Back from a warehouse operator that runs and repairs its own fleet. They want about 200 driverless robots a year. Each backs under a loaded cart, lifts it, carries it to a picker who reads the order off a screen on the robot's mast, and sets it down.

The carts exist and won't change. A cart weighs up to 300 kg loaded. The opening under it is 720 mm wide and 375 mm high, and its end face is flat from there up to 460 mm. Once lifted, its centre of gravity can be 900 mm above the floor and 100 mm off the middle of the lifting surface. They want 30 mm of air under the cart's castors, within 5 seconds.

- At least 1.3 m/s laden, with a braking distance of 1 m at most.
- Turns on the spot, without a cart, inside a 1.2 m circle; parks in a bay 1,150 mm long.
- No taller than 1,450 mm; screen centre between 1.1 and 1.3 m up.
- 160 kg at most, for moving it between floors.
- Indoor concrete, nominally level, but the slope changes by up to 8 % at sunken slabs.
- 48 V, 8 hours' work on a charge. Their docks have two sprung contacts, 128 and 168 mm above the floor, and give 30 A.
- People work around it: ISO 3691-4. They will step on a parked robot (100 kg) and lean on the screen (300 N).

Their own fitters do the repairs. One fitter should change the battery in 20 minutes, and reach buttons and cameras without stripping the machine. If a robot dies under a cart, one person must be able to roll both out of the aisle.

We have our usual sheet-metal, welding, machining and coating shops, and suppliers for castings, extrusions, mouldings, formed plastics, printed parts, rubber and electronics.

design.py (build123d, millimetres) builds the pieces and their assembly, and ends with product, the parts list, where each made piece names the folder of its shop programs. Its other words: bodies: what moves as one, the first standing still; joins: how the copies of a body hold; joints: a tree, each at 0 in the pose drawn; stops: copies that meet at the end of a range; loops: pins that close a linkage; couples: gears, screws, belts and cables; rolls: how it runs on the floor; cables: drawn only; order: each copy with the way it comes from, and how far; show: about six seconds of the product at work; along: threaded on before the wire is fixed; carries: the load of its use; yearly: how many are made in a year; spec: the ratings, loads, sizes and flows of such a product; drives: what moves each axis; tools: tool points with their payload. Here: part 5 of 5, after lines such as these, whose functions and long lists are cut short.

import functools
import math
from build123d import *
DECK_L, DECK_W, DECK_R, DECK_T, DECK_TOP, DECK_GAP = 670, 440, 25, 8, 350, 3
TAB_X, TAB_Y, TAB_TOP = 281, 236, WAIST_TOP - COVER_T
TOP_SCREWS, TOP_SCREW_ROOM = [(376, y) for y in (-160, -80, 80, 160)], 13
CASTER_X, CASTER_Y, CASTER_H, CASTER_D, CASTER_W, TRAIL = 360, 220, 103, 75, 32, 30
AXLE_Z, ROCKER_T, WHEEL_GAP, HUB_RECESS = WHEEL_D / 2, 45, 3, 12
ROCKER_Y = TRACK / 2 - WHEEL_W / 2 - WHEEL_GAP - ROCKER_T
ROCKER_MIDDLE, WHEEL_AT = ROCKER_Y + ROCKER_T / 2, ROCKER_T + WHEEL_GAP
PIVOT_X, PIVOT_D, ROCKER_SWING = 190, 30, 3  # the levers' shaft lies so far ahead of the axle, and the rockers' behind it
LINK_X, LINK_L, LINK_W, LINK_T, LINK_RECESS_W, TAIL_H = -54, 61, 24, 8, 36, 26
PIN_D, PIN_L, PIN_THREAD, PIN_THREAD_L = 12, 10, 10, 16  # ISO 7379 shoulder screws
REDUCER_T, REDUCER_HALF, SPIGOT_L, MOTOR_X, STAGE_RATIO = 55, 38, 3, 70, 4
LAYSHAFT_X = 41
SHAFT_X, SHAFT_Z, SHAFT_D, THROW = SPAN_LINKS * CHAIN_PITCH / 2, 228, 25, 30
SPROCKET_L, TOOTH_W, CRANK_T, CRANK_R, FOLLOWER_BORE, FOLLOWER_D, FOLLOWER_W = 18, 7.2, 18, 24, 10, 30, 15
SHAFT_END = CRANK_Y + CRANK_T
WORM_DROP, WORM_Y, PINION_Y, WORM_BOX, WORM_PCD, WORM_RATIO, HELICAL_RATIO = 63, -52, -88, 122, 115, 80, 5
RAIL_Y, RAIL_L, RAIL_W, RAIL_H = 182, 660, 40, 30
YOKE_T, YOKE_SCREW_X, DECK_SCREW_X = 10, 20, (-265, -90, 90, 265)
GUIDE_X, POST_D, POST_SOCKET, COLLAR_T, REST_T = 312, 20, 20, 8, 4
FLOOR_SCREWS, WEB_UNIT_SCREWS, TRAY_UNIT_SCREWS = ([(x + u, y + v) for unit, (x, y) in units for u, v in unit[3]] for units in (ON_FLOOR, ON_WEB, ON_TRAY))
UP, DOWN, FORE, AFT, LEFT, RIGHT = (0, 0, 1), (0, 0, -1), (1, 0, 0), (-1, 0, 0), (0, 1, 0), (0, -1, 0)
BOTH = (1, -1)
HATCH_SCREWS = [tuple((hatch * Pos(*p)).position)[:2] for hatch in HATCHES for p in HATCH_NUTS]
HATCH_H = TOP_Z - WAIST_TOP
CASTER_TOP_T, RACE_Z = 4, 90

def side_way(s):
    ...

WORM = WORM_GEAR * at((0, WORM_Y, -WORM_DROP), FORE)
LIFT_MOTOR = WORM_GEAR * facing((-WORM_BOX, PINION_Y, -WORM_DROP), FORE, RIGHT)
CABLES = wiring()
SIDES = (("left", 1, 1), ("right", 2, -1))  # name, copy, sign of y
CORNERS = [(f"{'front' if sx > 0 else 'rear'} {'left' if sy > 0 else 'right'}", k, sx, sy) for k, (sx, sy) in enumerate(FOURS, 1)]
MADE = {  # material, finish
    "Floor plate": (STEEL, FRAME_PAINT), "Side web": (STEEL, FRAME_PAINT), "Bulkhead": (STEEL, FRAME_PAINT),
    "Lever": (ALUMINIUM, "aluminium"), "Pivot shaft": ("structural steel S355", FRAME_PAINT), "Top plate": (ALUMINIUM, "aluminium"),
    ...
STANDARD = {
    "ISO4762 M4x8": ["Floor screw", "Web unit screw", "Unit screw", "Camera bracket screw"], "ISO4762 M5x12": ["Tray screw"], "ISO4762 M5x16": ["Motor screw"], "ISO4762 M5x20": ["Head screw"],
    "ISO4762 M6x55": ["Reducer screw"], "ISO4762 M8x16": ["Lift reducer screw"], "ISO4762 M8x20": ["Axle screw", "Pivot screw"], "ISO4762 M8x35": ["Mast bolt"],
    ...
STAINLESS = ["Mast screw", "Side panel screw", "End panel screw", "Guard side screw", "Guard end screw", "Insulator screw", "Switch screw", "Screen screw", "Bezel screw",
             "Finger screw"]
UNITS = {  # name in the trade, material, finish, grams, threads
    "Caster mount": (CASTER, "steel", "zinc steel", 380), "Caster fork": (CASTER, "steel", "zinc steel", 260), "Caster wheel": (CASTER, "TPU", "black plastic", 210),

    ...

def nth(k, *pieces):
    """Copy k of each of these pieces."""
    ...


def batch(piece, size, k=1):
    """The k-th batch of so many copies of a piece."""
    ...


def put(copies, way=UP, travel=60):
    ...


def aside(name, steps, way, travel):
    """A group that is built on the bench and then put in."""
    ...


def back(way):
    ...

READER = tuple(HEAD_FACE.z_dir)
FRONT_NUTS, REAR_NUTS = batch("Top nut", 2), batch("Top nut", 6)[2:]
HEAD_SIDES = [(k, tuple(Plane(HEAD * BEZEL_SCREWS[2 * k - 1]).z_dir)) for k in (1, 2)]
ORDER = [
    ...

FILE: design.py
    put(batch("Top screw", 2 * len(TOP_SCREWS))), put("Deck guard-1", UP, 70), put("Deck plate-1"), put(batch("Deck screw", 8)),
    put(batch("Stop post", 2)), put(batch("Post screw", 4)), put(batch("Post finger", 2), AFT), put(batch("Finger screw", 4), FORE),
    *aside("spine", [put("Mast foot-1"), put(batch("Mast upright", 2)), put(batch("Mast brace", 2), FORE), put("Mast cap-1"), put("Camera-3", AFT), put(batch("Camera screw", 2, 3), FORE)], UP, 30),
    put(batch("Mast bolt", 4), UP, 40),
    put("Head shell-1"), {"put": ["Head plate-1"], "path": [[0, 0, 28], [130, 0, 0]]}, put(batch("Head screw", 4), DOWN, 40), put("Antenna-1", FORE, 120),
    put("Release switch-1", AFT), put("Panel nut-2", FORE, 120),
    *aside("bezel", [put("Head bezel-1"), *[put(batch("Bezel insert", 2, k), back(way), 20) for k, way in HEAD_SIDES]], READER, 40), *[put(batch("Bezel screw", 2, k), way, 20) for k, way in HEAD_SIDES],
    put("Touchscreen-1", READER), put(batch("Screen screw", 4), back(READER), 40), put("Mast rear shell-1", AFT), put("Mast front shell-1", FORE), put("Mast window-1", FORE),
    *[put(batch("Mast screw", 16, k), side_way(s), 20) for _, k, s in SIDES],
    *[step for k, way in enumerate((FORE, LEFT, AFT, RIGHT), 1) for step in (
        {"group": f"hatch {k}", "steps": [put(f"Hatch-{k}"), put(batch("Hatch nut", 2, k), DOWN, 10)]},
        {"put": [f"@hatch {k}"], "path": [[0, 0, -HATCH_H - 6], [100 * v for v in way]]})],
    put(batch("Hatch screw", len(HATCH_SCREWS)), UP, 30),
]

BODIES = {"frame": ["Floor plate-1"]}
JOINTS, LOOPS, COUPLES, STOPS = [], [], [], []
JOINS = [
    *[[web, other, "weld"] for web in batch("Side web", 2) for other in nth(1, "Floor plate", "Bulkhead", "Rear bulkhead") + batch("Pivot shaft", 2)],  # MIG fillets, stitched along the floor
    *[[upright, other, "weld"] for upright in batch("Mast upright", 2) for other in nth(1, "Mast foot", "Mast cap") + batch("Mast brace", 2)],  # TIG
    *[[copy, "Tray-1", "press"] for copy in batch("Tray nut", 4) + batch("Unit nut", len(TRAY_UNIT_SCREWS)) + batch("Standoff", 6)],
    *[[copy, "Bulkhead-1", "press"] for copy in FRONT_NUTS], *[[copy, "Rear bulkhead-1", "press"] for copy in REAR_NUTS],
    *[[copy, f"Hatch-{k}", "press"] for k in range(1, 5) for copy in batch("Hatch nut", 2, k)],
    *[[stud, f"Contact strip-{k}", "press"] for k in (1, 2) for stud in nth(k, "Terminal stud", "Contact stud")],
    *[[insert, "Head bezel-1", "press"] for insert in batch("Bezel insert", 4)],  # knurled, and melted in with a hot tip
    # Mat and camera windows are cemented; the rest is stuck on with double-sided tape, which under the light boards also insulates
    *[[pad, f"Battery clamp-{k}", "glue"] for k in (1, 2) for pad in batch("Battery pad", 2, k)],
    *[nth(k, "Kick strip", "Side panel") + ["glue"] for k in (1, 2)], ["Name plate-1", "Side panel-2", "glue"], ["Number plate-1", "Corner guard-2", "glue"],
    *[[tape, other, "glue"] for kind in ("Side", "End") for k in (1, 2) for tape in batch(f"{kind} tape", 2, k) for other in ("Waist cover-1", f"{kind} light guide-{k}")],
    *[[board, "Soffit-1", "glue"] for board in batch("Light board", 6)], *[[pane, "Upper cover-1", "glue"] for pane in batch("Camera window", 2)],
    ["Top mat-1", "Upper cover-1", "glue"], ["Mast window-1", "Mast front shell-1", "glue"], ["Antenna-1", "Head shell-1", "glue"],
]


def joint(name, on, point, axis, copies, **more):
    """A hinge, and the body of the same name that it moves."""
    BODIES[name] = copies
    JOINTS.append({"name": name, "type": "hinge", "on": on, "moves": name, "at": list(point), "axis": list(axis), **more})


def with_caster(k):
    """What a rocker or lever carries at corner k."""
    return nth(k, "Caster arm", "Caster mount") + batch("Pivot bearing outer", 2, k) + batch("Arm screw", 4, k) + batch("Caster screw", 4, k)


for side, k, s in SIDES:
    rocker, lever, link, wheel, layshaft, rotor = (f"{side} {word}" for word in ("rocker", "lever", "link", "wheel", "layshaft", "rotor"))
    joint(rocker, "frame", (-PIVOT_X, s * ROCKER_MIDDLE, AXLE_Z), LEFT, nth(k, "Rocker", "Outer spacer", "Wheel reducer", "Servo motor", "Bump buffer", "Droop buffer")
          + batch("Wheel bearing outer", 2, k) + batch("Reducer screw", 4, k) + batch("Motor screw", 4, k) + [f"Link screw-{2 * k - 1}"] + with_caster(k + 2),
          range=[-ROCKER_SWING, ROCKER_SWING])
    joint(lever, "frame", (PIVOT_X, s * ROCKER_MIDDLE, AXLE_Z), LEFT, [f"Lever-{k}", f"Link screw-{2 * k}"] + with_caster(k))
    joint(link, rocker, (LINK_X, s * (ROCKER_Y + PIN_L / 2), AXLE_Z), LEFT, [f"Link-{k}"] + batch("Link bush", 2, k))
    LOOPS += [{"between": [link, lever], "at": [LINK_X, s * (ROCKER_Y + PIN_L / 2), AXLE_Z + LINK_L], "axis": list(LEFT)}]
    joint(wheel, rocker, (0, s * ROCKER_MIDDLE, AXLE_Z), LEFT, nth(k, "Axle", "Inner spacer", "Hub key", "Axle key", "Wheel hub", "Tyre", "Wheel reducer output")
          + batch("Wheel bearing inner", 2, k) + batch("End washer", 2, k) + batch("Axle screw", 2, k))
    joint(layshaft, rocker, (LAYSHAFT_X, s * (ROCKER_Y - REDUCER_T / 2), AXLE_Z), LEFT, nth(k, "Wheel reducer layshaft"))
    joint(rotor, rocker, (MOTOR_X, s * (ROCKER_Y - REDUCER_T), AXLE_Z), LEFT, nth(k, "Servo rotor", "Wheel reducer input"))
    COUPLES += [{"follows": layshaft, "drive": wheel, "ratio": -STAGE_RATIO, "between": nth(k, "Wheel reducer layshaft", "Wheel reducer output"), "unit": True},
                {"follows": rotor, "drive": layshaft, "ratio": -STAGE_RATIO, "between": nth(k, "Wheel reducer input", "Wheel reducer layshaft"), "unit": True}]
    STOPS += [{"joint": rocker, "at": ROCKER_SWING, "between": nth(k, "Bump buffer", "Side web")}, {"joint": rocker, "at": -ROCKER_SWING, "between": nth(k, "Droop buffer", "Side web")}]
    JOINS += [nth(k, "Tyre", "Wheel hub") + ["overmould"],
              *[[pad, f"Caster arm-{k + 2}", "glue"] for pad in nth(k, "Droop buffer", "Bump buffer")],
              *[[ring_, holder, "press"] for j, holder in ((k, f"Lever-{k}"), (k + 2, f"Rocker-{k}")) for ring_ in batch("Pivot bearing outer", 2, j)],
              *[[bush, f"Link-{k}", "press"] for bush in batch("Link bush", 2, k)],
              *[[ring_, f"Axle-{k}", "press"] for ring_ in batch("Wheel bearing inner", 2, k)]]

for name, k, sx, sy in CORNERS:
    joint(f"{name} swivel", f"{SIDES[sy < 0][0]} {'lever' if sx > 0 else 'rocker'}", (sx * CASTER_X, sy * CASTER_Y, RACE_Z), UP, nth(k, "Caster fork"))
    joint(f"{name} caster", f"{name} swivel", (sx * CASTER_X - TRAIL, sy * CASTER_Y, CASTER_D / 2), LEFT, nth(k, "Caster wheel"))

SHAFT_BODIES = ("lift", "rear shaft")
for (name, k, sx), limits in zip(zip(SHAFT_BODIES, (1, 2), BOTH), ({"range": [0, 180]}, {})):
    joint(name, "frame", (sx * SHAFT_X, 0, SHAFT_Z), LEFT, nth(k, "Lift shaft", "Sprocket key", "Crank key", "Shaft spacer", "Sprocket") + nth(k + 2, "Inner spacer")
          + [copy for piece in ("Lift bearing inner", "Crank", "Crank screw", "Follower inner", "Follower screw") for copy in batch(piece, 2, k)], **limits)
BODIES["lift"] += nth(1, "Reducer key", "Lift reducer output")
joint("worm", "frame", WORM.position, FORE, ["Lift reducer worm-1"])
joint("lift rotor", "frame", LIFT_MOTOR.position, FORE, ["Servo rotor-3", "Lift reducer input-1"])
for name, k, sx, sy in CORNERS:
    joint(f"{name} roller", SHAFT_BODIES[sx < 0], (sx * SHAFT_X, sy * (SHAFT_END + FOLLOWER_W / 2), SHAFT_Z - THROW), LEFT, nth(k, "Follower roller"))
    JOINS += [nth(k, "Lift bearing outer", "Bearing housing") + ["press"],
              [f"Lift bearing inner-{k}", f"Lift shaft-{1 + (sx < 0)}", "press"]]  # a push fit on the h6 shaft, located by its balls and the crank
JOINS += [nth(k, "Deck rest", "Guide bush") + ["glue"] for k in (1, 2)]
joint("deck", "frame", (GUIDE_X, -RAIL_Y, TAB_TOP), UP, ["Deck plate-1", "Deck guard-1", *batch("Deck screw", 8), *batch("Deck rail", 2), *batch("Guide post", 2), *batch("Guide screw", 2),
                                                        *batch("Yoke", 4), *batch("Yoke screw", 8)], type="slide", range=[0, 2 * THROW])
LOOPS += [{"between": ["deck", "front left roller"], "type": "slot", "at": [SHAFT_X, RAIL_Y + RAIL_W / 2 + YOKE_T / 2, SHAFT_Z - THROW], "axis": list(LEFT), "along": list(FORE)}]
COUPLES += [{"follows": "rear shaft", "drive": "lift", "between": ["Sprocket-1", "Sprocket-2"], "belt": "Chain-1"},
            {"follows": "worm", "drive": "lift", "ratio": WORM_RATIO, "between": ["Lift reducer worm-1", "Lift reducer output-1"], "unit": True},
            {"follows": "lift rotor", "drive": "worm", "ratio": -HELICAL_RATIO, "between": ["Lift reducer input-1", "Lift reducer worm-1"], "unit": True}]

product = {
    "name": "Lifting warehouse robot with screen mast",
    "yearly": 200,
    "pieces": {
        **{name: {"folder": name.lower().replace(" ", "_"), "material": material, "finish": finish} for name, (material, finish) in MADE.items()},
        **{name: {"bought": size, **({"finish": "stainless steel"} if name in STAINLESS else {})} for size, names in STANDARD.items() for name in names},
        **{name: dict(zip(("bought", "material", "finish", "grams", "threads"), unit)) for name, unit in UNITS.items()},
    },
    "bodies": BODIES,
    "joins": JOINS,
    "joints": JOINTS,
    "stops": STOPS,
    "loops": LOOPS,
    "couples": COUPLES,
    "rolls": {"along": list(FORE), "wheels": [[f"{side} wheel", f"Tyre-{k}"] for side, k, _ in SIDES] + [[f"{name} caster", f"Caster wheel-{k}"] for name, k, _, _ in CORNERS]},
    # Servo: 1.27 N m, three times that at peak, 3000 rpm. Wheels: 16:1 at 90 %. Lift: 400:1 at 45 %, limited to the reducer's rating.
    # The drivers ramp at up to 1.5 m/s2, and laden at up to 1.0; a cart's centre of gravity lies within 100 of the deck's middle and up to 900 high. No caster then lifts under 2.0 m/s2.
    "drives": [*[{"joint": f"{side} wheel", "by": nth(k, "Servo motor", "Servo rotor"), "rated": 18, "peak": 54, "speed": 1075, "brake": True} for side, k, _ in SIDES],
               {"joint": "lift", "by": nth(3, "Servo motor", "Servo rotor"), "rated": 130, "peak": 200, "speed": 45, "brake": True}],
    "tools": [{"on": "Deck plate-1", "at": [0, 0, DECK_TOP], "payload_kg": 300}],
    "carries": [{"on": ["Deck plate-1"], "newtons": 2940}],
    "cables": CABLES,
    "order": ORDER,
    "show": [{"light": True, "move": {"roll": -350}, "seconds": 1.3}, {"move": {"lift": 180}, "seconds": 1.6},
             {"move": {"roll": 350}, "seconds": 1.8}, {"move": {"lift": 0}, "seconds": 1.6}],
    # The mass is the sum of the pieces.
    "spec": {"size": [1006, 655, 1282], "grams": 152000, "volts": 48, "run_hours": 8},
}
